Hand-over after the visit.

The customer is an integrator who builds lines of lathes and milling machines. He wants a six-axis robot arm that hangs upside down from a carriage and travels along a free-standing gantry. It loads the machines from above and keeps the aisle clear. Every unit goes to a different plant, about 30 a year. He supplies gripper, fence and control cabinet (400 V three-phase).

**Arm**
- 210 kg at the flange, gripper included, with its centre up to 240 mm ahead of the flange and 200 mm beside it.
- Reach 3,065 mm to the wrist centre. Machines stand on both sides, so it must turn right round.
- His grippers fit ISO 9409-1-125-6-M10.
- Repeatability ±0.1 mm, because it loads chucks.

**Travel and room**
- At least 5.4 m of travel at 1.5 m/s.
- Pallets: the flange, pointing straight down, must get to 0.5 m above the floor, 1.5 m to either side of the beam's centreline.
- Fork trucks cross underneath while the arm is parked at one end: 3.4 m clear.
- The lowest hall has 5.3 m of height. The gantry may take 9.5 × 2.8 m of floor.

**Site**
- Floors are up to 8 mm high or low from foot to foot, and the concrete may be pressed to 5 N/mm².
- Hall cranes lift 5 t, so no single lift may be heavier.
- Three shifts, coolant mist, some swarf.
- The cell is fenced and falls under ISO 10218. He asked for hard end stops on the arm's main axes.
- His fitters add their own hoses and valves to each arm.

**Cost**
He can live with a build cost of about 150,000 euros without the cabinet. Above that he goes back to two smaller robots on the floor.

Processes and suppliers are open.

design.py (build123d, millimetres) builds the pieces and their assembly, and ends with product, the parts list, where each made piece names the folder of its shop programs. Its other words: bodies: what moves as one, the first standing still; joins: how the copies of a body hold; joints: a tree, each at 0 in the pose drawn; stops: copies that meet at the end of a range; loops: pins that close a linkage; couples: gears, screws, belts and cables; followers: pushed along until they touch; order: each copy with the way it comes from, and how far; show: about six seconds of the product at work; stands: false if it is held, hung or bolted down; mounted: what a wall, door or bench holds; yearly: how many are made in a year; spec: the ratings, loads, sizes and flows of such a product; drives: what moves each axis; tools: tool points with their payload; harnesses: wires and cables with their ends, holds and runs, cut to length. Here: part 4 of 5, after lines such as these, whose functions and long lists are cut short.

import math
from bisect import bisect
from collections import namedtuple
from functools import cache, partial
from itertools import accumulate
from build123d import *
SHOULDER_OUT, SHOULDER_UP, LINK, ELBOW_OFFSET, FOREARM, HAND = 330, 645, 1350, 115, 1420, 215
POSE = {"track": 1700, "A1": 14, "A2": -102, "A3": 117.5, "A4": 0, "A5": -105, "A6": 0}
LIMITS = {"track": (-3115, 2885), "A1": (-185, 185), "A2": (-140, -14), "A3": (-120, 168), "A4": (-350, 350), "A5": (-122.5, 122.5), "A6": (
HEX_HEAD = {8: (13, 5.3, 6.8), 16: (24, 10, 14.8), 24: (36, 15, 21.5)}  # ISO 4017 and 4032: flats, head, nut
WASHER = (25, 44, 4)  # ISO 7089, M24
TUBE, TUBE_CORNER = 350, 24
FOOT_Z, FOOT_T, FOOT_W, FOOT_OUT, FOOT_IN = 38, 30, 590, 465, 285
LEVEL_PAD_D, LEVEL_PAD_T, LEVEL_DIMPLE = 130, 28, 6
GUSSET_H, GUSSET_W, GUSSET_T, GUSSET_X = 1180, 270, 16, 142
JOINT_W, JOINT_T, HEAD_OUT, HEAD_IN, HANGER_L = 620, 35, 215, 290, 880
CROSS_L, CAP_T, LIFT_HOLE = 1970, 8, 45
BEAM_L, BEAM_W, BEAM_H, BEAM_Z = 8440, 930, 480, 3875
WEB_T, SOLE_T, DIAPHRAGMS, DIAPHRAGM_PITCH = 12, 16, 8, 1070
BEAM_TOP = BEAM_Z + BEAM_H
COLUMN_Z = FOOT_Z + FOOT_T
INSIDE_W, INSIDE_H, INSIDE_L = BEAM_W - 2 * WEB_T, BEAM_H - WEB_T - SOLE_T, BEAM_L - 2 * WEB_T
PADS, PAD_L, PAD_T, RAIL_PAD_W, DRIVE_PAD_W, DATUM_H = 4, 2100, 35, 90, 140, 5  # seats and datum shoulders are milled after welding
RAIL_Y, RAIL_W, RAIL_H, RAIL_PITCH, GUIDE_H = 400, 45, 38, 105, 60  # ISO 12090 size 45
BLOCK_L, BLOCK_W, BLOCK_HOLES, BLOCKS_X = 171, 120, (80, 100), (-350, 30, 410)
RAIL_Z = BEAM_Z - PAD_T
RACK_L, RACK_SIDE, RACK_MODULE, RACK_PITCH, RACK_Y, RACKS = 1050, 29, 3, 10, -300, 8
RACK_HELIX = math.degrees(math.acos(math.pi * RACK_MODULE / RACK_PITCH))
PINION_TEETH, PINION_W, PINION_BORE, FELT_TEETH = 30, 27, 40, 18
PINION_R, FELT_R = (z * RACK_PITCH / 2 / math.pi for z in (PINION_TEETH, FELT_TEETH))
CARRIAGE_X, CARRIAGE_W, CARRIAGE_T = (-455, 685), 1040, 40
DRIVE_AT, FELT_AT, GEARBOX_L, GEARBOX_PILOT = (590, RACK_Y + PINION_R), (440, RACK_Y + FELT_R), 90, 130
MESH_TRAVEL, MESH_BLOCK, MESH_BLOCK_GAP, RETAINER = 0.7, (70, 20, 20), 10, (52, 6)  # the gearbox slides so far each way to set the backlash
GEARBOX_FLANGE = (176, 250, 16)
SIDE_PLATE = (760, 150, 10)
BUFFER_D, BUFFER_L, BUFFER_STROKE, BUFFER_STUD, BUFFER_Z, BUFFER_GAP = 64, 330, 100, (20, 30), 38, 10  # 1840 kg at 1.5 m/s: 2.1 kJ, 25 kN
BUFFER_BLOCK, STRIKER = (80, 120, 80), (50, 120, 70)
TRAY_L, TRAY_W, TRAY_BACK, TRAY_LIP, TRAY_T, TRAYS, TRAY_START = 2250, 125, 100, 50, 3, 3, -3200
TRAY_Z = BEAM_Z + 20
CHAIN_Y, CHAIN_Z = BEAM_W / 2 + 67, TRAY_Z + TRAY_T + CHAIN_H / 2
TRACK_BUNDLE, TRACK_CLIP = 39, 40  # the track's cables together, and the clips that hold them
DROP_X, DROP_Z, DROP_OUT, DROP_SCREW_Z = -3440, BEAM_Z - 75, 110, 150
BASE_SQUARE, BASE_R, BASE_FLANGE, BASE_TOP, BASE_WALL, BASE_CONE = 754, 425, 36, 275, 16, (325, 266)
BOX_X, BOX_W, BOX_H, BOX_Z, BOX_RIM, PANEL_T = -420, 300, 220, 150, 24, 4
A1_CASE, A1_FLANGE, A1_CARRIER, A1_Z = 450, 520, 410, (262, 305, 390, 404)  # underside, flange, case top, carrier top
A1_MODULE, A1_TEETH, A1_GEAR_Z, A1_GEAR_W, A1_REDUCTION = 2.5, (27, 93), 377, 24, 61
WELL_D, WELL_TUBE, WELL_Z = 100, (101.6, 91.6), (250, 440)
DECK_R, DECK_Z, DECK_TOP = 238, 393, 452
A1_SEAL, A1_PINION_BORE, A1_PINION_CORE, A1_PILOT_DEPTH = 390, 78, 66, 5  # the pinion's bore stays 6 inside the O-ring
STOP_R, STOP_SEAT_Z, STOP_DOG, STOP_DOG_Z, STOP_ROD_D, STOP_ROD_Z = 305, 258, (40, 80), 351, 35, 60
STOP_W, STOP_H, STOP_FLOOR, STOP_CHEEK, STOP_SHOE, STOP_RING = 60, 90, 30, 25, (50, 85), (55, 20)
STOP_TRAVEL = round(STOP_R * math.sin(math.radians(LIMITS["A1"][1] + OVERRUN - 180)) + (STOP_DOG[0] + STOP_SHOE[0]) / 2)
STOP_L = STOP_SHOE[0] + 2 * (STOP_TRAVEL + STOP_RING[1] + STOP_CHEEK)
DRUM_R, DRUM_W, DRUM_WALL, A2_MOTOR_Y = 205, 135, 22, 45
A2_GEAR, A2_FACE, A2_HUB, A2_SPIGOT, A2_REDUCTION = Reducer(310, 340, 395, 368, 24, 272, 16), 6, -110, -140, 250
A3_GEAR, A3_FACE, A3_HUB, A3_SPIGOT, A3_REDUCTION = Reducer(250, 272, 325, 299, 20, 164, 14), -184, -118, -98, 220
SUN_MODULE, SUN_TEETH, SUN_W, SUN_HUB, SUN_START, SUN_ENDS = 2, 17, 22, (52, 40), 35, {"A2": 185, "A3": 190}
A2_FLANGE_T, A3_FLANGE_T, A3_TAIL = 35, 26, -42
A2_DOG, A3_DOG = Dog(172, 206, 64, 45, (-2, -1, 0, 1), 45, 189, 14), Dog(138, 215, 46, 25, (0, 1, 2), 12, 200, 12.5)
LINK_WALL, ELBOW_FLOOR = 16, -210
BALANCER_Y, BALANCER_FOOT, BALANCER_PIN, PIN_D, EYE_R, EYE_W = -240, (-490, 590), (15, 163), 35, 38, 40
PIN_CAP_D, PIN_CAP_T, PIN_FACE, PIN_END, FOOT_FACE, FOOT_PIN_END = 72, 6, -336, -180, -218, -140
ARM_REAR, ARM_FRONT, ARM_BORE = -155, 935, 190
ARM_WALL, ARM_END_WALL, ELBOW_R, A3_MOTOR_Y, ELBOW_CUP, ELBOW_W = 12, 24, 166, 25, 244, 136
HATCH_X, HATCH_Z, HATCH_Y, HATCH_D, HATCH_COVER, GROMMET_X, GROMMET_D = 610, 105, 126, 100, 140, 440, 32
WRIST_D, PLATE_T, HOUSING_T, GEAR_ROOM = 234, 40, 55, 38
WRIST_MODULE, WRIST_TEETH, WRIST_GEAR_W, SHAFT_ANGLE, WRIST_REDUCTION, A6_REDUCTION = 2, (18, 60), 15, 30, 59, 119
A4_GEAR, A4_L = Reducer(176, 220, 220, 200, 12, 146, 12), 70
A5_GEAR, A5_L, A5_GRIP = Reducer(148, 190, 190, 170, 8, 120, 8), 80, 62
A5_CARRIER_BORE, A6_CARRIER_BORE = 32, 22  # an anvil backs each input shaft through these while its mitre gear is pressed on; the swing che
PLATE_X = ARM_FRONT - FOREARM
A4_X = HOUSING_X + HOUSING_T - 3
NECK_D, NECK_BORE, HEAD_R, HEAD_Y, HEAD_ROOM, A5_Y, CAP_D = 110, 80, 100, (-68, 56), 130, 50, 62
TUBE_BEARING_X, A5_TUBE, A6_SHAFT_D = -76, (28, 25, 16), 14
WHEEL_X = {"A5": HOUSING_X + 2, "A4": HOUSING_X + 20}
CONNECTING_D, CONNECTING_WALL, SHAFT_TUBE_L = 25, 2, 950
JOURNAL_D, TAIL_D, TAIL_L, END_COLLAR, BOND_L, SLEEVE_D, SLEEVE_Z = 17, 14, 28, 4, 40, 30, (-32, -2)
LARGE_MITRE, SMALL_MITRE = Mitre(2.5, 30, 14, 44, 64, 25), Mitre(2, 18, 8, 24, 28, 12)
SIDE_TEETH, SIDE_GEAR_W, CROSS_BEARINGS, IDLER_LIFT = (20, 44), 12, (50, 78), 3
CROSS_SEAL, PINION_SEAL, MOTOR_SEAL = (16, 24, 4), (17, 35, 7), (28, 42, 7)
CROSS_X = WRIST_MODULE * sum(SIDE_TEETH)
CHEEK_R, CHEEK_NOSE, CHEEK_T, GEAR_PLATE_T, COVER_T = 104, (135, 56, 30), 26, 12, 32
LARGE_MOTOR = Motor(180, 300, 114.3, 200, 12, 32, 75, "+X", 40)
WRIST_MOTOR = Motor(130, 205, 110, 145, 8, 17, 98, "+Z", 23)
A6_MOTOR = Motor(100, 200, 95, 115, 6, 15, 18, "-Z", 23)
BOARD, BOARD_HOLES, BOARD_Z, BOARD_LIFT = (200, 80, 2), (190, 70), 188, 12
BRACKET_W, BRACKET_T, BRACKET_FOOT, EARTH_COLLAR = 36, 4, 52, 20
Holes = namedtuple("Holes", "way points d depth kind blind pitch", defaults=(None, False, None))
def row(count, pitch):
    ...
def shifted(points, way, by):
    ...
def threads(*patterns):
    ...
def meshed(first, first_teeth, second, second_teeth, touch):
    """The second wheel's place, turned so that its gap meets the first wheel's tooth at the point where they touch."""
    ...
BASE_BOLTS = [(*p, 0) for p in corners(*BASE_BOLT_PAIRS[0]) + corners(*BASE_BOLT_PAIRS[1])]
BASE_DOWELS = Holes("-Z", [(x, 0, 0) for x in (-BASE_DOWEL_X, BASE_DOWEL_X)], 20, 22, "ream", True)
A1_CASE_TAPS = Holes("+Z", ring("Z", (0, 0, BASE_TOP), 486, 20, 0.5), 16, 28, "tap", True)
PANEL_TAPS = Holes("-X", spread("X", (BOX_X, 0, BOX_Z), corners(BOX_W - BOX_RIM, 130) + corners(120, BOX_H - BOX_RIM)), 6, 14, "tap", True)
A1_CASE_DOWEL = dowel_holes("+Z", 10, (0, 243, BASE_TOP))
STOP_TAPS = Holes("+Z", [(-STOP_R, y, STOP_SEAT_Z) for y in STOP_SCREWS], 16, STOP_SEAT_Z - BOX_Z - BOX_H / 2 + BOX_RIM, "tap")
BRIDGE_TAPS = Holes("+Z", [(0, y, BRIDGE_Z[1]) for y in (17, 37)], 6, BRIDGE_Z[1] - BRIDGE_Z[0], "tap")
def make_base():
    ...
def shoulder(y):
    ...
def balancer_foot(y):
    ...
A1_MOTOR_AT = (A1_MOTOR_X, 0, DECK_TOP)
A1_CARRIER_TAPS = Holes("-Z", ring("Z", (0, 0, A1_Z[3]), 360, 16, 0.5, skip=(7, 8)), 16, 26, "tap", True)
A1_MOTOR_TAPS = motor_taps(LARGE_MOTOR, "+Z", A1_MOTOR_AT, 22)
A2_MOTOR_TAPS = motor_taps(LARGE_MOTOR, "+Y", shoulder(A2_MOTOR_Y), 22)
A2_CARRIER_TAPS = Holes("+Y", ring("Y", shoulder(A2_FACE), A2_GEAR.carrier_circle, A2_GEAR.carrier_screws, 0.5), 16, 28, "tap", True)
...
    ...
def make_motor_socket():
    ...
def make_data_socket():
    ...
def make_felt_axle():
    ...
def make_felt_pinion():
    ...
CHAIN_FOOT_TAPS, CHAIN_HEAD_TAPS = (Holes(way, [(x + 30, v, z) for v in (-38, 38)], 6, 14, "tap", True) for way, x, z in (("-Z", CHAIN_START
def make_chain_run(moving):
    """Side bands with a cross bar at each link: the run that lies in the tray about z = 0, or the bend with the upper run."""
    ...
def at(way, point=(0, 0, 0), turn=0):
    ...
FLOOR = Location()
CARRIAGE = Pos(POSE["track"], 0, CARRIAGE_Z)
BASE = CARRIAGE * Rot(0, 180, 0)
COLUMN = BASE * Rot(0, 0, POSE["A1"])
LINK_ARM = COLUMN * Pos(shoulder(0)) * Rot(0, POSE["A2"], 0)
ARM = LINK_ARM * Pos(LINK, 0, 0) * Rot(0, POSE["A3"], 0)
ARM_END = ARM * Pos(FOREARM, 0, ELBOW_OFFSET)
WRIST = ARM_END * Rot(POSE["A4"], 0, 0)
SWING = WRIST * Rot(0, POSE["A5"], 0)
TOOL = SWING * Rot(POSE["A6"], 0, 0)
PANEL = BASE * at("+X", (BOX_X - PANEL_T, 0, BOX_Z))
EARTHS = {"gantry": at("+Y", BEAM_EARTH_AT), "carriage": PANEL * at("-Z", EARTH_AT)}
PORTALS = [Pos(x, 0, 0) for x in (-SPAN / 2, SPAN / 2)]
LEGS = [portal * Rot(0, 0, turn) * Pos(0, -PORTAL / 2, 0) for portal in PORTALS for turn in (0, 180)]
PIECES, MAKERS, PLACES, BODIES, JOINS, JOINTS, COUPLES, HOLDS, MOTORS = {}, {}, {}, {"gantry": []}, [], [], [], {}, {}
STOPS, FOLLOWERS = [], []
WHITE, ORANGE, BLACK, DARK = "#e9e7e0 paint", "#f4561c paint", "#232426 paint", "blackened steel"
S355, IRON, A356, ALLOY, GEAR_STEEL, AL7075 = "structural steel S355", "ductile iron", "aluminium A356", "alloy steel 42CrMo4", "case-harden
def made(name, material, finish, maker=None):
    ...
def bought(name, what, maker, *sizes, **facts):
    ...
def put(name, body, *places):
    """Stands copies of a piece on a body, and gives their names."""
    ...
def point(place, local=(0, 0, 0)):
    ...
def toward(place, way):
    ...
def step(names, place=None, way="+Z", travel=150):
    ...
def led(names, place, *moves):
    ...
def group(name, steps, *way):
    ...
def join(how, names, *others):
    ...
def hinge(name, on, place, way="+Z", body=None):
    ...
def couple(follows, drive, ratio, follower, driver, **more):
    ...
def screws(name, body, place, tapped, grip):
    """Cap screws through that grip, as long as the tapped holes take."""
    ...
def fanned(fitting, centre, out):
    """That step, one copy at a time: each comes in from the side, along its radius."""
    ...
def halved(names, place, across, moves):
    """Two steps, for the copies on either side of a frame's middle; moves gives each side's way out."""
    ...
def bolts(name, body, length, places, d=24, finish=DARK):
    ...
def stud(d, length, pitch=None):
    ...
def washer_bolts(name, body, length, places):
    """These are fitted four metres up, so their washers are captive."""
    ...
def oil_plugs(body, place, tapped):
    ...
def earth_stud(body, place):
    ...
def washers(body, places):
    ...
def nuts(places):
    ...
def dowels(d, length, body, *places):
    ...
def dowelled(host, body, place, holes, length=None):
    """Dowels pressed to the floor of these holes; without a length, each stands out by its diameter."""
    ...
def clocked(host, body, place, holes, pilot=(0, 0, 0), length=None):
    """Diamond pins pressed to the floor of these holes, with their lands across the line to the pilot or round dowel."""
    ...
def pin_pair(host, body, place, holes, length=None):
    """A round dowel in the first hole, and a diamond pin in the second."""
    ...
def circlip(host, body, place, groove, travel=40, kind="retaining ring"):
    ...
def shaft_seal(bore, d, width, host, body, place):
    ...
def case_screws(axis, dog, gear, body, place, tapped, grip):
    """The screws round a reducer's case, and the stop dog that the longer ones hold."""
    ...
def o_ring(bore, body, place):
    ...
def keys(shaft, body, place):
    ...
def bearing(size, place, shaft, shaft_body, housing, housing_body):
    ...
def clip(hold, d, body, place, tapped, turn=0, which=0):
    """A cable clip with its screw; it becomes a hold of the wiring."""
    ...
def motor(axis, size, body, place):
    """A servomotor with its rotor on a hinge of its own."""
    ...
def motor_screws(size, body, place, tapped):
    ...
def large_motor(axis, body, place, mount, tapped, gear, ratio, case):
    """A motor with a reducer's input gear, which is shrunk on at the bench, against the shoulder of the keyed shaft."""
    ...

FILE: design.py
# ---------------------------------------------------------------- gantry
def steel(name, *places, maker=None, body="gantry"):
    return put(made(name, S355, WHITE, maker), body, *places)


def build_leg(k, leg):
    pads = put(made("Levelling pad", "steel C45", WHITE, make_levelling_pad), "gantry", *[leg * Pos(*p) for p in LEVEL_POINTS])
    anchor = bought("Anchor stud", "ROD M24x170", make_revolved, [(0, -170), (11.4, -170), (12, -169.4), (12, 0), (0, 0)], finish=DARK)  # the length bonded into the floor is left off
    anchors = put(anchor, "gantry", *[leg * Pos(*p, 170) for p in ANCHOR_POINTS])
    column = steel("Column", leg * Pos(0, 0, COLUMN_Z), maker=make_column)
    foot, head = join("weld", steel("Foot plate", leg * Pos(0, 0, FOOT_Z)), column), join("weld", steel("Head plate", leg * Pos(0, 0, BEAM_TOP)), column)
    PIECES["Foot plate"]["threads"] = threads(*PLATES["Foot plate"].machined)
    gussets = join("weld", steel("Gusset", *[leg * Pos(x + GUSSET_T / 2, -TUBE / 2, COLUMN_Z) * Rot(0, 0, -90) * Rot(90, 0, 0) for x in (-GUSSET_X, GUSSET_X)]), column, foot)
    levellers = bolts("Levelling screw", "gantry", 120, [leg * Pos(*p, LEVEL_PAD_T - LEVEL_DIMPLE + 120) for p in LEVEL_POINTS], finish="zinc steel")
    jacks = bolts("Jack screw", "gantry", 50, [leg * at("-Z", (*p, BEAM_TOP + JOINT_T - 50)) for p in JACK_POINTS], 16)
    weldment = [step(foot), step(column, leg), step(gussets, leg, "-Y", 320), step(head, leg), step(nuts([leg * Pos(*p, COLUMN_Z) for p in LEVEL_POINTS]), leg), step(levellers, leg), step(jacks, leg, "-Z")]
    on_anchors = lambda z: [leg * Pos(*p, COLUMN_Z + z) for p in ANCHOR_POINTS]
    return pads + anchors, [*group(f"leg {k}", weldment, leg, "+Z", 250), step(washers("gantry", on_anchors(0)), leg), step(nuts(on_anchors(4)), leg), step(nuts(on_anchors(4 + HEX_HEAD[24][2])), leg)]


def build_crosspiece(k, portal, legs):
    top, middle = BEAM_TOP + 2 * JOINT_T, BEAM_TOP + 2 * JOINT_T + TUBE / 2
    tube = steel("Crosspiece", portal * at("+Y", (0, -CROSS_L / 2, middle)), maker=make_crosspiece)
    caps = [join("weld", steel("Crosspiece cap", portal * at(way, (0, s * CROSS_L / 2, middle))), tube) for way, s in (("-Y", -1), ("+Y", 1))]
    plates = join("weld", steel("Portal plate", *[leg * Pos(0, 0, top - JOINT_T) for leg in legs]) + steel("Hanger plate", portal * Pos(0, 0, top - JOINT_T)), tube)
    heads = lambda z: [leg * Pos(*p, z) for leg in legs for p in HEAD_BOLTS]
    return [*group(f"crosspiece {k}", [step(tube), step(caps[0], portal, "-Y"), step(caps[1], portal, "+Y"), step(plates, portal, "-Z")], portal),
            step(washer_bolts("Head bolt", "gantry", 110, heads(top + WASHER[2])), portal), step(nuts(heads(BEAM_TOP - HEX_HEAD[24][2])), portal, "-Z")]


def build_beam():
    middle, inside = BEAM_Z + BEAM_H / 2, BEAM_Z + SOLE_T + INSIDE_H / 2
    sole = steel("Bottom flange", Pos(0, 0, BEAM_Z))
    ribs = steel("Diaphragm", *[at("+X", (x - WEB_T / 2, 0, inside)) for x in row(DIAPHRAGMS, DIAPHRAGM_PITCH)]) + steel("Beam end", *[at("+X", (x - WEB_T / 2, 0, inside)) for x in row(2, INSIDE_L - WEB_T)])
    front, rear = steel("Front web", at("-Y", (0, -INSIDE_W / 2, middle))), steel("Rear web", at("-Y", (0, BEAM_W / 2, middle)))
    top = steel("Top flange", Pos(0, 0, BEAM_TOP - WEB_T))
    join("weld", ribs, sole, front, rear)
    join("weld", front + rear, sole, top)
    seats = join("weld", steel("Beam pad", *[portal * Pos(0, 0, BEAM_TOP) for portal in PORTALS]), top)
    lengths = {y: [Pos(x, y, RAIL_Z) for x in row(PADS, PAD_L)] for y in (-RAIL_Y, RAIL_Y)}
    pads = join("weld", [pad for name, y in (("Drive pad", -RAIL_Y), ("Rail pad", RAIL_Y)) for pad in steel(name, *lengths[y], maker=partial(make_pad, name))], sole)
    ends = [Rot(0, 0, turn) * Pos(BUFFER_X, 0, BEAM_Z - BUFFER_BLOCK[2] / 2) for turn in (0, 180)]
    blocks = join("weld", steel("Buffer block", *ends, maker=make_buffer_block), sole)
    steps = [step(sole), step(ribs, FLOOR), step(front, FLOOR, "-Y"), step(rear, FLOOR, "+Y"), step(top, FLOOR), step(seats, FLOOR), *[step([pad], FLOOR, "-Z") for pad in pads], step(blocks, FLOOR, "-Z")]
    guide = "profile rail guide size 45, butt-jointed rail 8400 with three flanged blocks"
    for y, places in lengths.items():
        rail = put(bought("Rail", guide, make_rail, finish="steel", grams=87000), "gantry", Pos(0, y, RAIL_Z))
        runners = put(bought("Guide block", guide, make_guide_block, finish="steel", grams=3700, threads=threads(BLOCK_TAPS)), "carriage", *[Pos(POSE["track"] + x, y, RAIL_Z) for x in BLOCKS_X])
        steps += [step(rail, FLOOR, "-Z"), *[screws("Rail screw", "gantry", place, RAIL_TAPS, 23) for place in places], step(runners, FLOOR, "+X", 3100)]
    # Rack and rails come in lengths, and each row is drawn as one piece
    rack = bought("Rack", f"hardened and ground helical rack m{RACK_MODULE}, {RACKS} butt-jointed lengths of {RACK_L}", make_rack, material="steel C45", finish="steel")
    steps.append(step(put(rack, "gantry", at("-Z", (0, RACK_Y, RAIL_Z), 180)), FLOOR, "-Z"))
    steps += [screws("Rack screw", "gantry", place, RACK_TAPS, 20) for place in lengths[-RAIL_Y]]
    # Each length is set to its neighbour's pitch and screwed down; then its pin holes are reamed on into the pad, and the dowels are driven through it.
    steps += [dowelled([pad], "gantry", place, RACK_DOWELS) | {"travel": 2 * RACK_SIDE} for pad, place in zip(pads, lengths[-RAIL_Y])]
    trays = [Pos(x, BEAM_W / 2, TRAY_Z) for x in TRAY_XS]
    steps.append(step(put(made("Cable tray", "steel DC01", WHITE), "gantry", *trays), FLOOR, "+Y"))
    steps += [screws("Tray screw", "gantry", tray, Holes("+Y", FOLDED["Cable tray"].holes[0].points, 8, WEB_T + 1, "tap"), TRAY_T) for tray in trays]
    drop = Pos(DROP_X, BEAM_W / 2, DROP_Z)
    steps += [step(put(made("Drop bracket", "mild steel S235", WHITE), "gantry", drop), FLOOR, "+Y"),
              screws("Tray screw", "gantry", drop, Holes("+Y", FOLDED["Drop bracket"].holes[0].points, 8, WEB_T, "tap"), DRIVER_T), *clip("drop", TRACK_CLIP, "gantry", drop, DROP_CLIP_TAP, 180)]
    steps.append(earth_stud("gantry", EARTHS["gantry"]))
    hangers = [portal * Pos(*p, BEAM_TOP + 2 * JOINT_T + WASHER[2]) for portal in PORTALS for p in HANGER_BOLTS]
    return [*group("beam", steps, FLOOR, "-Z", 700), step(washer_bolts("Hanger bolt", "gantry", 70, hangers), FLOOR)]


def in_rack(centre, teeth):
    """A wheel on the carriage, turned so that a tooth stands in a gap of the rack."""
    return CARRIAGE * at("+Z", (*centre, 0), -90 - (POSE["track"] + centre[0]) % RACK_PITCH * 360 / teeth / RACK_PITCH)


def build_carriage():
    plate = steel("Carriage plate", CARRIAGE, body="carriage")
    rack = ["Rack-1"]
    felt_set, felt_at = "felt lubricating pinion m3 z18 on its hollow axle", in_rack(FELT_AT, FELT_TEETH)
    axle = put(bought("Felt axle", felt_set, make_felt_axle, finish="steel", grams=90, threads=stud(10, 15)), "carriage", felt_at * Pos(0, 0, CARRIAGE_T))
    felt = put(bought("Felt pinion", felt_set, make_felt_pinion, material="felt", finish="grey felt", grams=25), "felt pinion", felt_at * Pos(0, 0, PINION_Z))
    hinge("felt pinion", "carriage", felt_at * Pos(0, 0, PINION_Z))
    couple("felt pinion", "track", -math.degrees(1 / FELT_R), felt, rack)
    ends = [CARRIAGE * at("+Z", (x, 0, CARRIAGE_T), turn) for x, turn in zip(STRIKER_XS, (180, 0))]
    strikers = steel("Striker", *ends, maker=make_striker, body="carriage")
    buffer = bought("Buffer", f"hydraulic shock absorber {BUFFER_D}, stroke {BUFFER_STROKE}, 3.7 kJ, with M{BUFFER_STUD[0]} stud", make_buffer, finish=DARK, grams=3700, threads=stud(*BUFFER_STUD))
    buffers = [step(put(buffer, "carriage", end * at("+X", BUFFER_TAP.points[0])), end, "+X", 400) for end in ends]
    pins = pin_pair(plate, "carriage", CARRIAGE, BASE_DOWELS, 40)
    steps = group("carriage", [step(plate), step(strikers, FLOOR), screws("Striker screw", "carriage", CARRIAGE, STRIKER_TAPS, STRIKER[2]), *buffers, step(axle + felt, FLOOR), *pins], FLOOR, "-Z", 300)
    side = steel("Side plate", CARRIAGE * at("-Y", (SIDE_PLATE_X, -CARRIAGE_W / 2, SIDE_PLATE[1] / 2 + 8)), body="carriage")
    steps += [screws("Block screw", "carriage", CARRIAGE, CARRIAGE_BLOCKS, BLOCK_GRIP), step(side, FLOOR, "-Y"), screws("Side plate screw", "carriage", CARRIAGE, SIDE_PLATE_TAPS, SIDE_PLATE[2])]
    greaser = bought("Lubricator", "single-point grease lubricator 475 cm3, M10 nipple", make_revolved, [(0, -12), (5, -12), (5, 0), (14, 0), (14, 25), (42, 55, 8), (42, 200, 8), (0, 200)], finish="#b9b07a plastic", grams=750, threads=stud(10, 12))

    what, mount, shaft_at = "planetary gearbox 10:1, 450 Nm, 720 Nm peak, oil filled", CARRIAGE * Pos(*DRIVE_AT), in_rack(DRIVE_AT, PINION_TEETH)
    motor_at = mount * at("+Z", (0, 0, -GEARBOX_L), 90)
    case = put(bought("Track gearbox case", what, make_gearbox_case, finish="dark grey paint", grams=13000, threads=threads(TRACK_MOTOR_TAPS)), "carriage", mount)
    shaft = put(bought("Track gearbox output", what, make_gearbox_output, finish="steel", grams=1200, threads=threads(RETAINER_TAP)), "track pinion", shaft_at)
    sun = put(bought("Track gearbox sun", what, make_input_gear, TRACK_SUN_END, finish="steel", grams=650), "track rotor", motor_at)
    pinion = join("press", put(made("Track pinion", GEAR_STEEL, "steel", make_track_pinion), "track pinion", shaft_at * Pos(0, 0, PINION_Z)), shaft)
    hinge("track pinion", "carriage", shaft_at * Pos(0, 0, 44))
    couple("track pinion", "track", -math.degrees(1 / PINION_R), pinion, rack)
    retainer = part("Pinion retainer", "steel C45", "track pinion", shaft_at * Pos(0, 0, PINION_Z + PINION_W / 2), DARK)
    steps += group("track gearbox", [step(case + shaft), step(pinion, FLOOR), step(retainer, FLOOR), screws("Retainer screw", "track pinion", shaft_at, RETAINER_TAP, RETAINER[1] + 0.5)], FLOOR, "-Z", 130)
    steps[-1].update(lead=PINION_TEETH * RACK_PITCH / math.tan(math.radians(RACK_HELIX)), at=point(mount))
    on_block = CARRIAGE * Pos(MESH_BLOCK_AT)
    on_tap = on_block * at("+Y", MESH_BLOCK_HOLES[0].points[0])
    jack = bolts("Mesh screw", "carriage", 45, [on_tap * Pos(0, 0, 45 - MESH_BLOCK[1] - MESH_BLOCK_GAP)], 8)
    lock = put(bought("Mesh nut", "ISO4032 M8", make_nut, 8, finish=DARK), "carriage", on_tap)
    steps += [*group("mesh adjuster", [step(steel("Mesh block", on_block, maker=make_mesh_block, body="carriage")), step(lock, on_tap), step(jack, on_tap)], FLOOR, "-Z"),
              screws("Mesh block screw", "carriage", CARRIAGE, MESH_BLOCK_TAPS, MESH_BLOCK[2])]
    return [*steps, screws("Gearbox screw", "carriage", CARRIAGE, GEARBOX_TAPS, GEARBOX_FLANGE[2]), *large_motor("track", "carriage", motor_at, mount, TRACK_MOTOR_TAPS, sun, 10, shaft),
            step(put(greaser, "carriage", CARRIAGE * at("-Z", (*FELT_AT, 0))), FLOOR, "-Z", 250)]


def build_chain():
    # Shelves keep the three motor cables apart from the thin ones; they are left off
    what, place, driver = "polyamide energy chain 64 x 46 inside, R175, with shelves and end brackets", Pos(0, CHAIN_Y, CHAIN_Z), CARRIAGE * Pos(DRIVER_X, 0, 0)
    chain = put(bought("Energy chain fixed run", what, make_chain_run, False, finish="black plastic", grams=5400, threads=threads(CHAIN_FOOT_TAPS)), "gantry", place)
    head = put(bought("Energy chain moving run", what, make_chain_run, True, finish="black plastic", grams=2600, threads=threads(CHAIN_HEAD_TAPS)), "carriage", place)
    return [step(chain + head, FLOOR, "+Z", 600), screws("Chain foot screw", "gantry", place, CHAIN_FOOT_TAPS, TRAY_T),
            step(put(made("Chain driver", "mild steel S235", WHITE), "carriage", driver), FLOOR, "+Y", 250), screws("Driver screw", "carriage", CARRIAGE, DRIVER_TAPS, DRIVER_T),
            screws("Chain head screw", "carriage", place, CHAIN_HEAD_TAPS, DRIVER_T), *clip("driver", TRACK_CLIP, "carriage", driver, DRIVER_CLIP_TAP, 180),
            *bracket("Base bracket", "carriage", TRACK_CLIP, "carriage", CARRIAGE, CARRIAGE_BRACKET_TAPS, 90, 90)]


# ---------------------------------------------------------------- wrist
def part(name, material, body, place, finish="steel"):
    return put(made(name, material, finish), body, place)


def mitre(size, body, place, shaft):
    name = bought("Large mitre gear" if size == LARGE_MITRE else "Small mitre gear", f"hardened mitre gear m{size.module} z{size.teeth}, ground and keyed bore {size.bore}", make_mitre_gear, size, material=GEAR_STEEL, finish="steel")
    return join("press", put(name, body, place), shaft)


def mitre_mate(size, first, second):
    r = size.module * size.teeth / 2
    return meshed(first, size.teeth, second, size.teeth, first.position + (Plane(first).z_dir + Plane(second).z_dir) * r)


def spur_mate(first, first_teeth, second, second_teeth):
    return meshed(first, first_teeth, second, second_teeth, first.position + (second.position - first.position) * (first_teeth / (first_teeth + second_teeth)))


def cross_shaft(body, place, housing, housing_body):
    """A shaft along A5 with its two bearings: the steps that fit it, its mitre gear, its spur gear and the step of that gear's circlip."""
    shaft = part("Cross shaft", ALLOY, body, place)
    inner, outer = (bearing(6001, place * Pos(0, 0, z), shaft, body, housing, housing_body) for z in CROSS_BEARINGS)
    near, far = keys(shaft, body, place)
    mitre_spacer, gear_spacer = (join("press", part(name, "steel C45", body, place), shaft) for name in ("Mitre spacer", "Gear spacer"))
    steps = [step(shaft), step(inner, place, "-Z"), step(outer, place), step(mitre_spacer, place, "-Z"), step(gear_spacer, place), step(near + far, place, "+X")]
    hinge(body, "swing", place * Pos(0, 0, sum(CROSS_BEARINGS) / 2 + 4))  # the first runs in the wrist housing, on the A5 axis; its angle is counted from the swing frame
    seal = shaft_seal(*CROSS_SEAL, housing, housing_body, place * Pos(0, 0, CROSS_BEARINGS[0] - CROSS_SEAL[2] - 1))
    gear = join("press", part("Side gear", GEAR_STEEL, body, place * Pos(0, 0, SIDE_GEAR_Y)), shaft)
    return [step(seal, place), *group(body, steps, place)], mitre(SMALL_MITRE, body, place, shaft), gear, circlip(shaft, body, place, SIDE_GROOVE)

def build_wrist():
    line, on_plate = WRIST * at("+X"), ARM_END * at("+X", (PLATE_X, 0, 0))
    on_housing, on_a4 = on_plate * Pos(0, 0, PLATE_T), ARM_END * at("+X", (A4_X, 0, 0))
    housing = put(made("Wrist housing", IRON, ORANGE, make_wrist_housing), "wrist", WRIST)
    plate, gear_housing = part("Bearing plate", AL7075, "forearm", on_plate, ORANGE), part("Gear housing", AL7075, "forearm", on_housing, ORANGE)
    tube, core = part("A5 tube", ALLOY, "A5 tube", line), part("A6 shaft", ALLOY, "A6 rotor", line)
    (wheel_key, tube_key), (core_key,) = keys(tube, "A5 tube", line), keys(core, "A6 rotor", line)
    hinge("A5 tube", "forearm", on_housing * Pos(0, 0, -6))

    what = "hollow cycloidal reducer size 220, 59:1, 1250 Nm, with output bearing for 4400 Nm of tilt, and seals"
    a4_case = put(bought("A4 reducer case", what, make_a4_case, finish=ORANGE, grams=5500, threads=threads(A4_CASE_TAPS)), "forearm", on_a4)
    a4_carrier = put(bought("A4 reducer carrier", what, make_a4_carrier, finish="steel", grams=8500), "wrist", WRIST * at("+X", (A4_X, 0, 0)))
    a4_input = put(bought("A4 reducer input", what, make_a4_input, finish="steel", grams=650), "A4 input", on_a4)
    hinge("A4 input", "forearm", on_a4 * Pos(0, 0, 28))
    couple("A4 input", "A4", -WRIST_REDUCTION, a4_input, a4_carrier, unit=True)
    wheels = {"A4": join("press", part("A4 wheel", GEAR_STEEL, "A4 input", on_plate * Pos(0, 0, WHEEL_X["A4"] - PLATE_X)), a4_input),
              "A5": join("press", part("A5 wheel", GEAR_STEEL, "A5 tube", line * Pos(0, 0, WHEEL_X["A5"])), tube)}

    backward = WRIST * at("-X")
    large, small = mitre(LARGE_MITRE, "A5 tube", backward, tube), mitre(SMALL_MITRE, "A6 rotor", backward, core)
    first = mitre_mate(SMALL_MITRE, backward, WRIST * at("-Y"))
    first_steps, first_mitre, first_gear, first_clip = cross_shaft("A6 first shaft", first, housing, "wrist")
    couple("A6 rotor", "A6 first shaft", 1, small, first_mitre)
    cap = join("press", put(bought("Closing cap", "rubber-coated closing cap VK 62x8", make_ring, 0, CAP_D + 0.3, 8, material="rubber NBR", finish=ORANGE, grams=30), "wrist", line * Pos(0, 0, CAP_X - 9)), housing)
    core_steps = [step(core), step(bearing(6801, line * Pos(0, 0, A6_BEARING_X[0]), core, "A6 rotor", tube, "A5 tube"), line), step(part("Mitre shim", "steel C45", "A6 rotor", line), line), step(core_key, WRIST, "+Y"), step(small, line)]
    steps = [step(housing), step(bearing(6005, line * Pos(0, 0, TUBE_BEARING_X), tube, "A5 tube", housing, "wrist"), WRIST, "+X", 200),
             clocked(housing, "wrist", WRIST, NECK_DOWEL), clocked(housing, "wrist", WRIST, A5_CASE_DOWEL), step(a4_case + a4_carrier + a4_input, WRIST, "-X"), screws("Neck screw", "wrist", WRIST, NECK_TAPS, 45),
             *group("gear housing", [step(gear_housing), clocked(gear_housing, "forearm", on_housing, A4_CASE_DOWEL)], WRIST, "-X"), screws("A4 case screw", "forearm", on_a4, A4_CASE_TAPS, 22),
             step(wheels["A4"], WRIST, "-X"), step(tube, WRIST, "-X", 480), step(wheel_key, WRIST, "+Y", 30), step(wheels["A5"], WRIST, "-X"), step(tube_key, WRIST, "+Y"),
             led(large, WRIST, (40, 0, 0), (0, 150, 0)), *group("A6 shaft", core_steps, WRIST, "+X", 620),
             led(first_mitre, WRIST, (0, -10, 0), (40, 0, 0), (0, 150, 0)), *first_steps, circlip(housing, "wrist", WRIST, CROSS_GROOVE), step(cap, WRIST, "+X"),
             *[oil_plugs("wrist", WRIST, port) for port in HEAD_OIL_TAPS], *[oil_plugs("forearm", on_housing, port) for port in HOUSING_OIL_TAPS]]

    what, a5_at = "cycloidal reducer size 190 long, 59:1, 1150 Nm, with output bearing and seals", mitre_mate(LARGE_MITRE, backward, WRIST * at("+Y"))
    a5_case = put(bought("A5 reducer case", what, make_a5_case, finish=ORANGE, grams=5500), "wrist", WRIST)
    a5_carrier = put(bought("A5 reducer carrier", what, make_a5_carrier, finish="steel", grams=7300, threads=threads(A5_CARRIER_TAPS)), "swing", SWING)
    a5_input = put(bought("A5 reducer input", what, make_stub_input, LARGE_MITRE, 40, 104, finish="steel", grams=550), "A5 input", a5_at)
    a5_mitre = mitre(LARGE_MITRE, "A5 input", a5_at, a5_input)
    hinge("A5 input", "wrist", a5_at * Pos(0, 0, 84))
    couple("A5 input", "A5", -WRIST_REDUCTION, a5_input, a5_carrier, unit=True)
    couple("A5 tube", "A5 input", 1, large, a5_mitre)
    steps += [*group("A5 gear", [step(a5_case + a5_carrier + a5_input), step(a5_mitre, WRIST, "-Y")], WRIST, "+Y"), screws("A5 case screw", "wrist", WRIST, A5_CASE_TAPS, A5_GRIP)]

    cheek, swing = put(made("Swing cheek", IRON, ORANGE, make_swing_cheek), "swing", SWING), put(made("Swing housing", AL7075, ORANGE, make_swing_housing), "swing", SWING)
    gear_plate, cover = put(made("Gear plate", AL7075, ORANGE, make_gear_plate), "swing", SWING), put(made("Gear cover", A356, ORANGE, make_gear_cover), "swing", SWING)
    idler_at = spur_mate(first, SIDE_TEETH[0], SWING * at("-Y", (CROSS_X / 2, 0, 0)), SIDE_TEETH[1])
    second = spur_mate(idler_at, SIDE_TEETH[1], SWING * at("-Y", (CROSS_X, 0, 0)), SIDE_TEETH[0])
    second_steps, second_mitre, second_gear, second_clip = cross_shaft("A6 second shaft", second, swing, "swing")
    pin = join("press", part("Idler pin", ALLOY, "swing", idler_at * Pos(0, 0, -COVER_Y)), gear_plate)
    idler = part("Idler gear", GEAR_STEEL, "A6 idler", idler_at * Pos(0, 0, SIDE_GEAR_Y))
    hinge("A6 idler", "swing", idler_at * Pos(0, 0, SIDE_KEY))
    couple("A6 idler", "A6 second shaft", -SIDE_TEETH[0] / SIDE_TEETH[1], idler, second_gear)
    couple("A6 first shaft", "A6 idler", -SIDE_TEETH[1] / SIDE_TEETH[0], first_gear, idler)
    on_pin = idler_at * Pos(0, 0, -COVER_Y)
    near, far = (bearing(6801, on_pin * Pos(0, 0, z), pin, "swing", idler, "A6 idler") for z in IDLER_BEARINGS)
    between = circlip(idler, "A6 idler", idler_at * Pos(0, 0, SIDE_GEAR_Y), IDLER_GROOVE, kind="spiral retaining ring without lugs, groove to")  # it turns past the bearings' inner rings
    idler_steps = [step(idler), between, *group("idler pin", [step(pin), step(far, on_pin, "-Z")], on_pin),
                   step(near, on_pin, "-Z"), step(part("Idler spacer", "steel C45", "swing", on_pin), on_pin, "-Z")]
    seals = [seal for shaft in (first, second) for seal in shaft_seal(*CROSS_SEAL, gear_plate, "swing", shaft * Pos(0, 0, -COVER_Y - CROSS_SEAL[2]))]
    frame_steps = [step(swing), step(second_mitre, SWING, "+X"), *second_steps, *pin_pair(swing, "swing", SWING, CHEEK_DOWELS), clocked(swing, "swing", SWING, A6_CASE_DOWEL), *[oil_plugs("swing", SWING, port) for port in SWING_OIL_TAPS],
                   *group("swing cheek", [step(cheek), clocked(cheek, "swing", SWING, A5_CARRIER_DOWELS)], SWING, "+Y"), screws("Cheek screw", "swing", SWING, CHEEK_TAPS, CHEEK_GRIP)]
    steps += [*group("swing frame", frame_steps, SWING, "+Y", 300),
              screws("Cheek screw", "swing", SWING, A5_CARRIER_TAPS, CHEEK_GRIP), step(bearing(6809, WRIST * at("+Y", (0, TRUNNION_Y, 0)), housing, "wrist", gear_plate, "swing"), WRIST, "-Y"),
              *group("gear plate", [step(gear_plate), step(seals, on_pin), *group("idler", idler_steps, on_pin), circlip(pin, "swing", on_pin, IDLER_PIN_GROOVE)], SWING, "-Y"),
              screws("Gear plate screw", "swing", SWING, GEAR_PLATE_TAPS, GEAR_PLATE_T), step(first_gear + second_gear, SWING, "-Y"), first_clip, second_clip,
              step(cover, SWING, "-Y"), screws("Gear cover screw", "swing", SWING, COVER_TAPS, COVER_GRIP), oil_plugs("swing", SWING, COVER_OIL_TAPS)]

    what, a6_at = "cycloidal reducer size 170, 119:1, 500 Nm, with output bearing and seals", mitre_mate(SMALL_MITRE, second, SWING * at("+X", (CROSS_X, 0, 0)))
    a6_case = put(bought("A6 reducer case", what, make_a6_case, finish=ORANGE, grams=3200), "swing", SWING)
    a6_carrier = put(bought("A6 reducer carrier", what, make_a6_carrier, finish="steel", grams=3400, threads=threads(A6_CARRIER_TAPS)), "flange", TOOL * at("+X"))
    a6_input = put(bought("A6 reducer input", what, make_stub_input, SMALL_MITRE, 30, A6_INPUT_END, finish="steel", grams=220), "A6 input", a6_at)
    a6_mitre, on_flange = mitre(SMALL_MITRE, "A6 input", a6_at, a6_input), TOOL * at("+X", (A6_FACE, 0, 0))
    a6_cap = join("press", put(bought("A6 closing cap", f"rubber-coated closing cap VK {A6_CARRIER_BORE}x7", make_ring, 0, A6_CARRIER_BORE + 0.3, 7, material="rubber NBR", finish=DARK, grams=5), "flange", on_flange * Pos(0, 0, -2)), a6_carrier)
    flange = part("Tool flange", ALLOY, "flange", on_flange, DARK)
    hinge("A6 input", "swing", a6_at * Pos(0, 0, 45))
    couple("A6 input", "A6", -A6_REDUCTION, a6_input, a6_carrier, unit=True)
    couple("A6 second shaft", "A6 input", -1, second_mitre, a6_mitre)
    steps += [*group("A6 gear", [step(a6_case + a6_carrier + a6_input), step(a6_mitre, SWING, "-X"), step(a6_cap, SWING, "+X")], SWING, "+X"), screws("A6 case screw", "swing", SWING, A6_CASE_TAPS, 37),
              *group("tool flange", [step(flange), clocked(flange, "flange", on_flange, FLANGE_DOWEL)], TOOL, "+X"), screws("Flange screw", "flange", on_flange, FLANGE_SEAT, 7)]

    # Bearings and sleeves are pressed on while the plate is on the bench, with each pinion's face on the press table.
    on_bench = [step(plate), step(bearing(6005, on_housing * Pos(0, 0, -12), tube, "A5 tube", plate, "forearm"), on_plate), step(shaft_seal(*MOTOR_SEAL, plate, "forearm", on_plate * Pos(0, 0, 2)), on_plate, "-Z")]
    motor_steps = []
    carbon = bought("Shaft tube", f"wound high-modulus carbon fibre tube {CONNECTING_D}x{CONNECTING_WALL}x{SHAFT_TUBE_L}, 150 GPa along it", make_shaft_tube, finish="black plastic", grams=220)
    for axis, centre in SHAFTS.items():
        body, place = f"{axis} rotor", spur_mate(on_plate, WRIST_TEETH[1], on_plate * Pos(*centre), WRIST_TEETH[0])
        start = place * Pos(0, 0, SLEEVE_Z[0] - SHAFT_TUBE_L)
        pinion, shaft = part(f"{axis} pinion shaft", GEAR_STEEL, body, place), put(carbon, body, start)
        tail, sleeve = (join("glue", part(name, ALLOY, body, end, DARK), shaft) for name, end in (("Rear shaft end", start * Pos(0, 0, -REAR_END_L)), ("Coupling sleeve", place)))
        rear, front = (bearing(6003, place * Pos(0, 0, z), pinion, body, plate, "forearm") for z in PINION_BEARINGS)
        on_bench += [*group(f"{axis} pinion", [step(pinion), step(front, place, "-Z"), step(part("Bearing spacer", "steel C45", body, place), place, "-Z")], place), step(rear, place, "-Z"),
                     circlip(pinion, body, place, PINION_GROOVE, 60), step(shaft_seal(*PINION_SEAL, plate, "forearm", place), place, "-Z"), step(keys(pinion, body, place)[0], place, "+X", 20),
                     *group(f"{axis} shaft", [step(shaft), step(tail, place, "-Z"), step(join("press", sleeve, pinion), place)], place, "-Z")]
        names = motor(axis, WRIST_MOTOR, "forearm", (ARM * at("+X", WRIST_MOTORS_AT[axis], -90), place * Pos(0, 0, ARM_REAR - ARM_FRONT)))
        motor_steps += [step(names, ARM, "-X"), motor_screws(WRIST_MOTOR, "forearm", ARM, WRIST_MOTOR_TAPS[axis])]
        couple(body, "A4 input" if axis == "A4" else "A5 tube", -WRIST_TEETH[1] / WRIST_TEETH[0], pinion, wheels[axis])
    on_bench += pin_pair(plate, "forearm", on_plate, PLATE_DOWELS)
    a6_motor = motor("A6", A6_MOTOR, "forearm", (on_plate * at("+Z", (0, 0, -3), -90), line * Pos(0, 0, PLATE_X - 3)))
    steps += [*group("bearing plate", on_bench, on_plate, "-Z"), step(a6_motor, on_plate, "-Z"), motor_screws(A6_MOTOR, "forearm", on_plate, A6_MOTOR_TAPS)]
    return [*group("wrist", steps, ARM, "+X", 1100), *fanned(screws("Wrist screw", "forearm", ARM, WRIST_TAPS, A4_X - PLATE_X), ARM_END, 400), *motor_steps]


# ---------------------------------------------------------------- arm
def bracket(name, hold, d, body, place, tapped, turn, clip_turn):
    middle = tuple(sum(map(Vector, tapped.points), Vector()) / 2)
    seat = place * at(tapped.way, middle, turn) * Pos(0, -28, 0)
    return [step(put(made(name, "mild steel S235", "zinc steel"), body, seat), seat, "+Z", 300), screws("Bracket screw", body, place, tapped._replace(depth=12, blind=True), BRACKET_T),
            *clip(hold, d, body, seat, Holes("+Y", [(0, BRACKET_T, BRACKET_HEIGHTS[name])], 6, BRACKET_T, "tap"), clip_turn)]


def build_a1_stop(dog):
    on_rod = BASE * at("+Y", (-STOP_R, 0, STOP_SEAT_Z + STOP_ROD_Z))
    holder, bar = part("A1 stop bracket", S355, "carriage", BASE * at("+X", (-STOP_R - STOP_W / 2, 0, STOP_SEAT_Z)), BLACK), part("A1 stop rod", ALLOY, "carriage", on_rod, DARK)
    shoe = put(made("A1 stop shoe", "steel C45", DARK, make_stop_shoe), "A1 stop shoe", BASE * at("+Z", (-STOP_R, 0, STOP_SEAT_Z + STOP_ROD_Z), 90))
    ring = bought("A1 stop buffer", f"polyurethane buffer ring {STOP_ROD_D}x{STOP_RING[0]}x{STOP_RING[1]}", make_ring, STOP_ROD_D - 1, *STOP_RING, material="TPU", finish="black rubber")
    rings = join("press", put(ring, "carriage", *[on_rod * Pos(0, 0, z - STOP_RING[1] / 2) for z in row(2, STOP_GAP - STOP_RING[1])]), bar)
    JOINTS.append({"name": "A1 stop shoe", "type": "slide", "on": "carriage", "moves": "A1 stop shoe", "at": point(on_rod), "axis": toward(on_rod, "+Z"), "range": [-STOP_TRAVEL, STOP_TRAVEL]})
    STOPS.extend({"joint": "A1 stop shoe", "at": end, "between": shoe + [ring]} for end, ring in zip(JOINTS[-1]["range"], rings))
    FOLLOWERS.append({"joint": "A1 stop shoe", "between": shoe + dog, "pushed": True})
    return [step(holder, BASE), screws("A1 stop screw", "carriage", BASE, STOP_TAPS, STOP_GRIP), step(shoe + rings, BASE), step(bar, on_rod, "+Z", STOP_L + 30),
            *[circlip(bar, "carriage", on_rod, groove) for groove in TURNED["A1 stop rod"].machined]]


def build_base():
    base, column = put(made("Base", IRON, BLACK, make_base), "carriage", BASE), put(made("Rotating column", IRON, ORANGE, make_rotating_column), "column", COLUMN)
    what = "hollow cycloidal reducer size 520, 61:1, 4900 Nm, with main bearings, seal and centre gear"
    case = put(bought("A1 reducer case", what, make_a1_case, finish=ORANGE, grams=42000, threads=threads(A1_FILL_TAP)), "carriage", BASE)
    carrier = put(bought("A1 reducer carrier", what, make_a1_carrier, finish="steel", grams=92000), "column", COLUMN)
    centre = put(bought("A1 centre gear", what, make_centre_gear, finish="steel", grams=9500), "A1 centre gear", COLUMN)
    hinge("A1 centre gear", "column", COLUMN * Pos(0, 0, 325))
    couple("A1 centre gear", "A1", A1_REDUCTION, centre, carrier, unit=True)
    tube = join("glue", part("Cable tube", "mild steel S235", "column", COLUMN), column)  # retaining compound, which also seals
    seal = join("press", put(bought("Tube seal", "radial shaft seal DIN 3760 100x130x12 NBR", make_ring, WELL_D - 2, 130.3, 12, material="rubber NBR", finish="black rubber", grams=90), "column", COLUMN * Pos(0, 0, A1_Z[0])), carrier)
    motor_at = COLUMN * at("-Z", A1_MOTOR_AT, -90)
    rotor_at = spur_mate(COLUMN * Pos(0, 0, DECK_TOP), A1_TEETH[1], motor_at, A1_TEETH[0])
    names = motor("A1", LARGE_MOTOR, "column", (motor_at, rotor_at))
    pinion = join("press", part("A1 pinion", GEAR_STEEL, "A1 rotor", rotor_at * Pos(0, 0, LARGE_MOTOR.reach - A1_GEAR_W)), MOTORS["A1"]["rotor"])
    couple("A1 rotor", "A1 centre gear", A1_TEETH[1] / A1_TEETH[0], pinion, centre)
    dog = join("press", dowels(*STOP_DOG, "column", COLUMN * Pos(STOP_R, 0, STOP_DOG_Z)), column)
    return [step(base), *bracket("Base bracket", "base", 28, "carriage", BASE, BRIDGE_TAPS, 90, 180), clocked(base, "carriage", BASE, A1_CASE_DOWEL), step(case + carrier + centre, BASE),
            screws("A1 case screw", "carriage", BASE, A1_CASE_TAPS, A1_Z[1] - BASE_TOP), oil_plugs("carriage", BASE, A1_FILL_TAP), *build_a1_stop(dog),
            step(o_ring(A1_SEAL, "column", COLUMN * Pos(0, 0, A1_Z[3])), BASE), led(seal, BASE, (0, 0, -40), (-90, 0, 0), (0, 0, -300)),
            *group("rotating column", [step(column), step(tube + dog, BASE, "-Z"), clocked(column, "column", COLUMN, A1_CARRIER_DOWEL), clocked(column, "column", COLUMN, A2_CARRIER_DOWEL, shoulder(0))], BASE, "+Z", 250),
            *halved(screws("A1 carrier screw", "column", COLUMN, A1_CARRIER_TAPS, 88)["put"], BASE, "+X", lambda side: [(0, 0, -205), (40 * side, 0, 0), (0, 0, -300)]),
            *group("A1 motor", [step(names), step(o_ring(125, "column", motor_at), motor_at), step(pinion, motor_at)], BASE, "+Z", 300), motor_screws(LARGE_MOTOR, "column", COLUMN, A1_MOTOR_TAPS), oil_plugs("column", COLUMN, A1_OIL_TAP),
            *clip("lug", 28, "column", COLUMN, LUG_TAP, 180), *clip("deck", 24, "column", COLUMN, DECK_CLIP_TAP, 180), *clip("rim", 24, "column", COLUMN, RIM_CLIP_TAP, 90)]


def build_link_arm():
    link, centre = put(made("Link arm", IRON, ORANGE, make_link_arm), "link arm", LINK_ARM), COLUMN * Pos(shoulder(0))
    what, motor_at = "cycloidal reducer size 395, 250:1, 7000 Nm, with main bearings and seal", COLUMN * at("-Y", shoulder(A2_MOTOR_Y), 180)
    case = put(bought("A2 reducer case", what, make_a2_case, finish=ORANGE, grams=28000), "link arm", LINK_ARM)
    carrier = put(bought("A2 reducer carrier", what, make_a2_carrier, finish="steel", grams=73000, threads=threads(about_shoulder(A2_CARRIER_TAPS))), "column", centre)
    sun = put(bought("A2 input gear", what, make_input_gear, SUN_ENDS["A2"], finish="steel", grams=950), "A2 rotor", motor_at)
    gear = [step(case + carrier), step(o_ring(A2_GEAR.case + 4, "link arm", LINK_ARM * at("-Y", (0, A2_HUB, 0))), LINK_ARM, "-Y")]
    steps = [step(link), clocked(link, "link arm", LINK_ARM, A2_CASE_DOWEL), clocked(link, "link arm", LINK_ARM, A3_CARRIER_DOWEL, (LINK, 0, 0)), *group("A2 gear", gear, LINK_ARM, "+Y"),
             *case_screws("A2", A2_DOG, A2_GEAR, "link arm", LINK_ARM, A2_CASE_TAPS, A2_FLANGE_T), oil_plugs("link arm", LINK_ARM, A2_OIL_TAP)]
    nut = Holes("-Z", [(0, 0, 0)], 6, 7, "tap")
    for hold, spot, turn, way_out in zip(("mouth", "window"), LINK_CLIPS, (-90, 90), ([(0, 12, 0), (-260, 0, 0)], [(0, 12, 0), (270, 0, 0), (0, -150, 0)])):
        seat = LINK_ARM * at("+Y", spot, turn)
        name = put(bought("Cable clip with nut", "rubber-lined cable clip 24 mm with M6 nut", make_clip, 24, nut.depth, 6, finish=DARK, grams=35, threads=threads(nut)), "link arm", seat)
        HOLDS[hold] = {"by": name[0], "at": point(seat, clip_centre(24)), "along": toward(seat, "+Y")}
        steps += [led(name, LINK_ARM, *way_out), screws("Link clip screw", "link arm", seat, nut, LINK_CLIP_GRIP)]
    steps.append(step(o_ring(230, "column", centre * at("+Y", (0, A2_FACE, 0))), centre, "+Y"))
    return [*group("link arm", steps, COLUMN, "-Y", 400), screws("A2 carrier screw", "column", COLUMN, A2_CARRIER_TAPS, A2_MOTOR_Y - A2_FACE), *large_motor("A2", "column", motor_at, COLUMN, A2_MOTOR_TAPS, sun, -A2_REDUCTION, case)]


def build_balancer():
    foot, pin = Vector(point(COLUMN, balancer_foot(BALANCER_Y))), Vector(point(LINK_ARM, balancer_pin(BALANCER_Y)))
    across = Vector(toward(COLUMN, "+Y")).cross(pin - foot)
    on_foot, on_pin = (Plane(origin=p, x_dir=across, z_dir=pin - foot).location for p in (foot, pin))
    what = "hydropneumatic counterbalance cylinder, 45 kN in and 36 kN out, with nitrogen accumulator, gauge and greased eye bearings"
    cylinder = put(bought("Balancer cylinder", what, make_balancer_cylinder, finish=BLACK, grams=33000), "balancer", on_foot)
    piston = put(bought("Balancer rod", what, make_balancer_rod, finish=DARK, grams=7000), "balancer rod", on_pin)
    hinge("balancer", "column", on_foot, "+Y")
    JOINTS.append({"name": "balancer rod", "type": "slide", "on": "balancer", "moves": "balancer rod", "at": point(on_foot, (0, 0, 450)), "axis": toward(on_foot, "+Z")})
    loop = {"between": ["balancer rod", "link arm"], "at": list(pin), "axis": toward(COLUMN, "+Y")}
    swung_in = led(cylinder + piston, on_foot, (-85, 0, -180), (0, -300, 0)) | {"turn": {"at": loop["at"], "axis": loop["axis"], "angle": 25}}
    return loop, [swung_in, step(join("press", part("Foot pin", ALLOY, "column", COLUMN * at("-Y", balancer_foot(FOOT_FACE))), ["Rotating column-1"]), COLUMN, "-Y"),
                  step(part("Balancer pin", ALLOY, "link arm", LINK_ARM * at("-Y", balancer_pin(PIN_FACE))), LINK_ARM, "-Y", 220), screws("Pin cap screw", "link arm", LINK_ARM, PIN_CAP_TAPS, PIN_CAP_T)]


def build_forearm():
    arm, elbow = put(made("Forearm", A356, ORANGE, make_forearm), "forearm", ARM), LINK_ARM * Pos(LINK, 0, 0)
    what, motor_at = "cycloidal reducer size 325 long, 220:1, 5800 Nm, with main bearings and seal", ARM * at("-Y", (0, A3_MOTOR_Y, 0))
    case = put(bought("A3 reducer case", what, make_a3_case, finish=ORANGE, grams=12000), "forearm", ARM)
    carrier = put(bought("A3 reducer carrier", what, make_a3_carrier, finish="steel", grams=48000, threads=threads(about_elbow(A3_CARRIER_TAPS))), "link arm", elbow)
    sun = put(bought("A3 input gear", what, make_input_gear, SUN_ENDS["A3"], finish="steel", grams=1050), "A3 rotor", motor_at)
    grommet = bought("Grommet", "rubber cable grommet 32 / 16", make_revolved, [(8, -10), (GROMMET_D / 2, -10), (GROMMET_D / 2, 0), (21, 0), (21, 4, 2), (8, 4)], material="rubber EPDM", finish="black rubber")
    gear = [step(case + carrier), step(o_ring(A3_GEAR.case + 4, "forearm", ARM * at("+Y", (0, A3_HUB, 0))), ARM, "+Y")]
    steps = [step(arm), clocked(arm, "forearm", ARM, A3_CASE_DOWEL), *group("A3 gear", gear, ARM, "-Y", 200),
             *case_screws("A3", A3_DOG, A3_GEAR, "forearm", ARM, A3_CASE_TAPS, A3_FLANGE_T), oil_plugs("forearm", ARM, A3_OIL_TAP),
             *large_motor("A3", "forearm", motor_at, ARM, A3_MOTOR_TAPS, sun, -A3_REDUCTION, carrier), *build_wrist(),
             step(join("press", put(grommet, "forearm", ARM * at("+Y", GROMMET_AT)), arm), ARM, "+Y"),
             *clip("near", 24, "forearm", ARM, NEAR_CLIP_TAP, 180), *clip("far", 18, "forearm", ARM, FAR_CLIP_TAPS, 0), *clip("rear", 16, "forearm", ARM, FAR_CLIP_TAPS, 90, 1)]
    return [*group("forearm", steps, ARM, "+Y", 300), screws("A3 carrier screw", "link arm", LINK_ARM, A3_CARRIER_TAPS, A3_FACE - ELBOW_FLOOR), *bracket("Elbow bracket", "elbow", 24, "link arm", LINK_ARM, ELBOW_BRACKET_TAPS, 90, 180)]

def build_covers():
    panel = put(made("Connector panel", "mild steel S235", BLACK), "carriage", PANEL)
    posts = join("press", put(bought("Standoff", f"STANDOFF M3x{BOARD_LIFT}", make_ring, 3, STANDOFF_HOLES.d, BOARD_LIFT), "carriage", *[PANEL * Pos(p) for p in STANDOFF_HOLES.points]), panel)
    board = put(made("Resolver board", "FR4", "green", make_resolver_board), "carriage", PANEL * Pos(0, BOARD_Z - BOX_Z, BOARD_LIFT))
    sockets = put(bought("Motor socket", "heavy-duty bulkhead socket size 16 B, modular, 500 V, 12 contacts of 40 A and 24 of 10 A", make_motor_socket, finish="grey paint", grams=260), "carriage", PANEL * Pos(MOTOR_SOCKET_AT))
    sockets += put(bought("Data socket", "M23 flange socket, 6 pins", make_data_socket, finish="nickel", grams=45), "carriage", PANEL * Pos(DATA_SOCKET_AT))
    steps = [step(panel), step(posts, PANEL, "-Z"), step(board, PANEL), screws("Board screw", "carriage", PANEL, Holes("+Z", shifted(STANDOFF_HOLES.points, "+Z", BOARD_LIFT), 3, 7, "tap"), BOARD[2]), step(sockets, PANEL, "-Z"),
             screws("Motor socket screw", "carriage", PANEL, MOTOR_SOCKET_TAPS, 4), screws("Data socket screw", "carriage", PANEL, DATA_SOCKET_TAPS, 4), earth_stud("carriage", EARTHS["carriage"])]
    hatch = put(made("Hatch cover", "aluminium 5052-H32", ORANGE), "forearm", ARM * at("+Y", (HATCH_X, HATCH_Y, HATCH_Z)))
    return [*group("panel", steps, BASE, "-X"), screws("Cover screw", "carriage", BASE, PANEL_TAPS._replace(depth=12), PANEL_T), step(hatch, ARM, "+Y"), screws("Cover screw", "forearm", ARM, HATCH_TAPS, PANEL_T)]


JOINTS.append({"name": "track", "type": "slide", "on": "gantry", "moves": "carriage", "at": [POSE["track"], -RAIL_Y, RAIL_Z - RAIL_H / 2], "axis": [1, 0, 0], "range": [v - POSE["track"] for v in LIMITS["track"]]})
hinge("A1", "carriage", BASE * Pos(0, 0, 333), "+Z", "column")
hinge("A2", "column", LINK_ARM * Pos(0, -67, 0), "+Y", "link arm")
hinge("A3", "link arm", ARM * Pos(0, -141, 0), "+Y", "forearm")
hinge("A4", "forearm", WRIST * Pos(A4_X + A4_L / 2, 0, 0), "+X", "wrist")
hinge("A5", "wrist", WRIST * Pos(0, A5_Y + A5_L / 2, 0), "+Y", "swing")
hinge("A6", "swing", SWING * Pos(178, 0, 0), "+X", "flange")

FOOTINGS, LEG_STEPS = (sum(lists, []) for lists in zip(*[build_leg(k + 1, leg) for k, leg in enumerate(LEGS)]))
ORDER = [step(FOOTINGS), *LEG_STEPS, *build_crosspiece(1, PORTALS[0], LEGS[:2]), *build_crosspiece(2, PORTALS[1], LEGS[2:]), *build_beam(), *build_carriage()]
ORDER += build_chain()
ARM_STEPS = build_base() + build_link_arm()
BALANCER_LOOP, BALANCER_STEPS = build_balancer()
ORDER += group("robot", ARM_STEPS + BALANCER_STEPS + build_forearm() + build_covers(), BASE, "+Z", 500)
ORDER += halved(washer_bolts("Base bolt", "carriage", 80, [BASE * Pos(x, y, BASE_FLANGE + WASHER[2]) for x, y, _ in BASE_BOLTS]), BASE, "+Y", lambda side: [(0, 0, 90), (0, 600 * side, 0)])
ORDER += [step(put(bought("Earth nut", "ISO4032 M8", make_nut, 8, finish="brass"), body, place * Pos(0, 0, EARTH_COLLAR + 1.5)), place, "+Z", out) for (body, place), out in zip(EARTHS.items(), (60, 400))]


# ================================================================ wiring
# The cabinet, which is left out, holds seven servo drives on a 400 V three-phase supply, a 24 V 10 A supply and the safety controller.
# 400 V:  each drive feeds U, V, W and PE of its motor: 6 mm2 for A2 and A3, which hold weight (18 A without end, 23 A through a slow lift, 58 A for a second),
#         4 mm2 for the track and A1 (14 A over a work cycle), 1 mm2 for A4 and A5 (6 A) and 0.75 for A6. Outside the
#         castings they lie in closed sleeves. The drives limit I2t; the cabinet holds the fuses.
# Earth:  base and beam each have a stud and a lead of their own.
# 24 V:   a switched output for each brake, 1 A, beside its motor's phases; 0.5 A for the resolver board, through the data cable.
# Signal: each arm motor's resolver and temperature sensor reach the board by a cable whose screen is earthed there; the board reports over RS-485;
#         the track's resolver goes straight to its drive.
# Stop:   the stop buttons and the cell's gate take the torque off all drives and drop the brake outputs, and the springs close the brakes.
ARM_AXES = ("A1", "A2", "A3", "A4", "A5", "A6")
RESOLVER_CORES = [("EXCITE", "white"), ("GND", "brown"), ("SINP{}", "green"), ("SINN{}", "yellow"), ("COSP{}", "grey"), ("COSN{}", "pink"), ("TEMP{}", "blue"), ("GND", "red"), ("SCREEN", "black")]
PHASES = {"A1": (4, 14), "A2": (6, 18), "A3": (6, 18), "A4": (1, 6), "A5": (1, 6), "A6": (0.75, 4)}  # mm2, and amps without end
POWER_CORES = [("U", "black"), ("V", "brown"), ("W", "grey"), ("PE", "green-yellow"), ("BRAKE+", "red"), ("BRAKE-", "blue")]
# The free length of the run that leads to each hold or plug.
CUT = {"box": 210, "base": 290, "A1 board": 225, "A2 board": 215, "A3 board": 210, "A4 board": 210, "A5 board": 215, "A6 board": 225, "lug": 605,
       "shoulder": 215, "deck": 480, "rim": 170, "mouth": 795, "window": 870, "elbow": 325, "near": 770, "under": 275, "far": 240,
       "A3 power": 340, "A3 resolver": 385, "rear": 430, "inside": 525, "A6 power": 120, "A6 resolver": 130, "tail": 175, "A4 power": 405, "A4 resolver": 370,
       "A5 power": 265, "A5 resolver": 225, "A1 power": 290, "A1 resolver": 290, "A2 power": 300, "A2 resolver": 355, "data board": 195, "cabinet power": 4230, "cabinet signal": 4200,
       "tie 1": 730, **{f"tie {k}": 750 for k in range(2, 6)}, "chain foot": 235, "chain head": 3710, "driver": 500, "carriage": 610, "motor plug": 230, "data plug": 445, "earth": 515, "beam earth": 520, "track power": 505, "track resolver": 525}


def motor_plugs(axis):
    size, place = MOTORS[axis]["size"], MOTORS[axis]["place"]
    return {f"{axis} {use}": {"on": MOTORS[axis]["resolver"][0], "by": f"M{d} {pins}", "at": point(place, mouth), "out": toward(place, size.way), "keyed": "by its length and label", "fitted_in_place": axis == "A6"}
            for use, pins, mouth, d in zip(("power", "resolver"), (6, 9), socket_mouths(size), (size.socket, RESOLVER_SOCKET))}


def breakout(place, spot, along):
    return {"at": point(place, spot), "along": toward(place, along)}


def run(start, end, place=FLOOR, *spots, **words):
    return {"via": [start, CUT[end], *[point(place, p) for p in spots], end], **words}
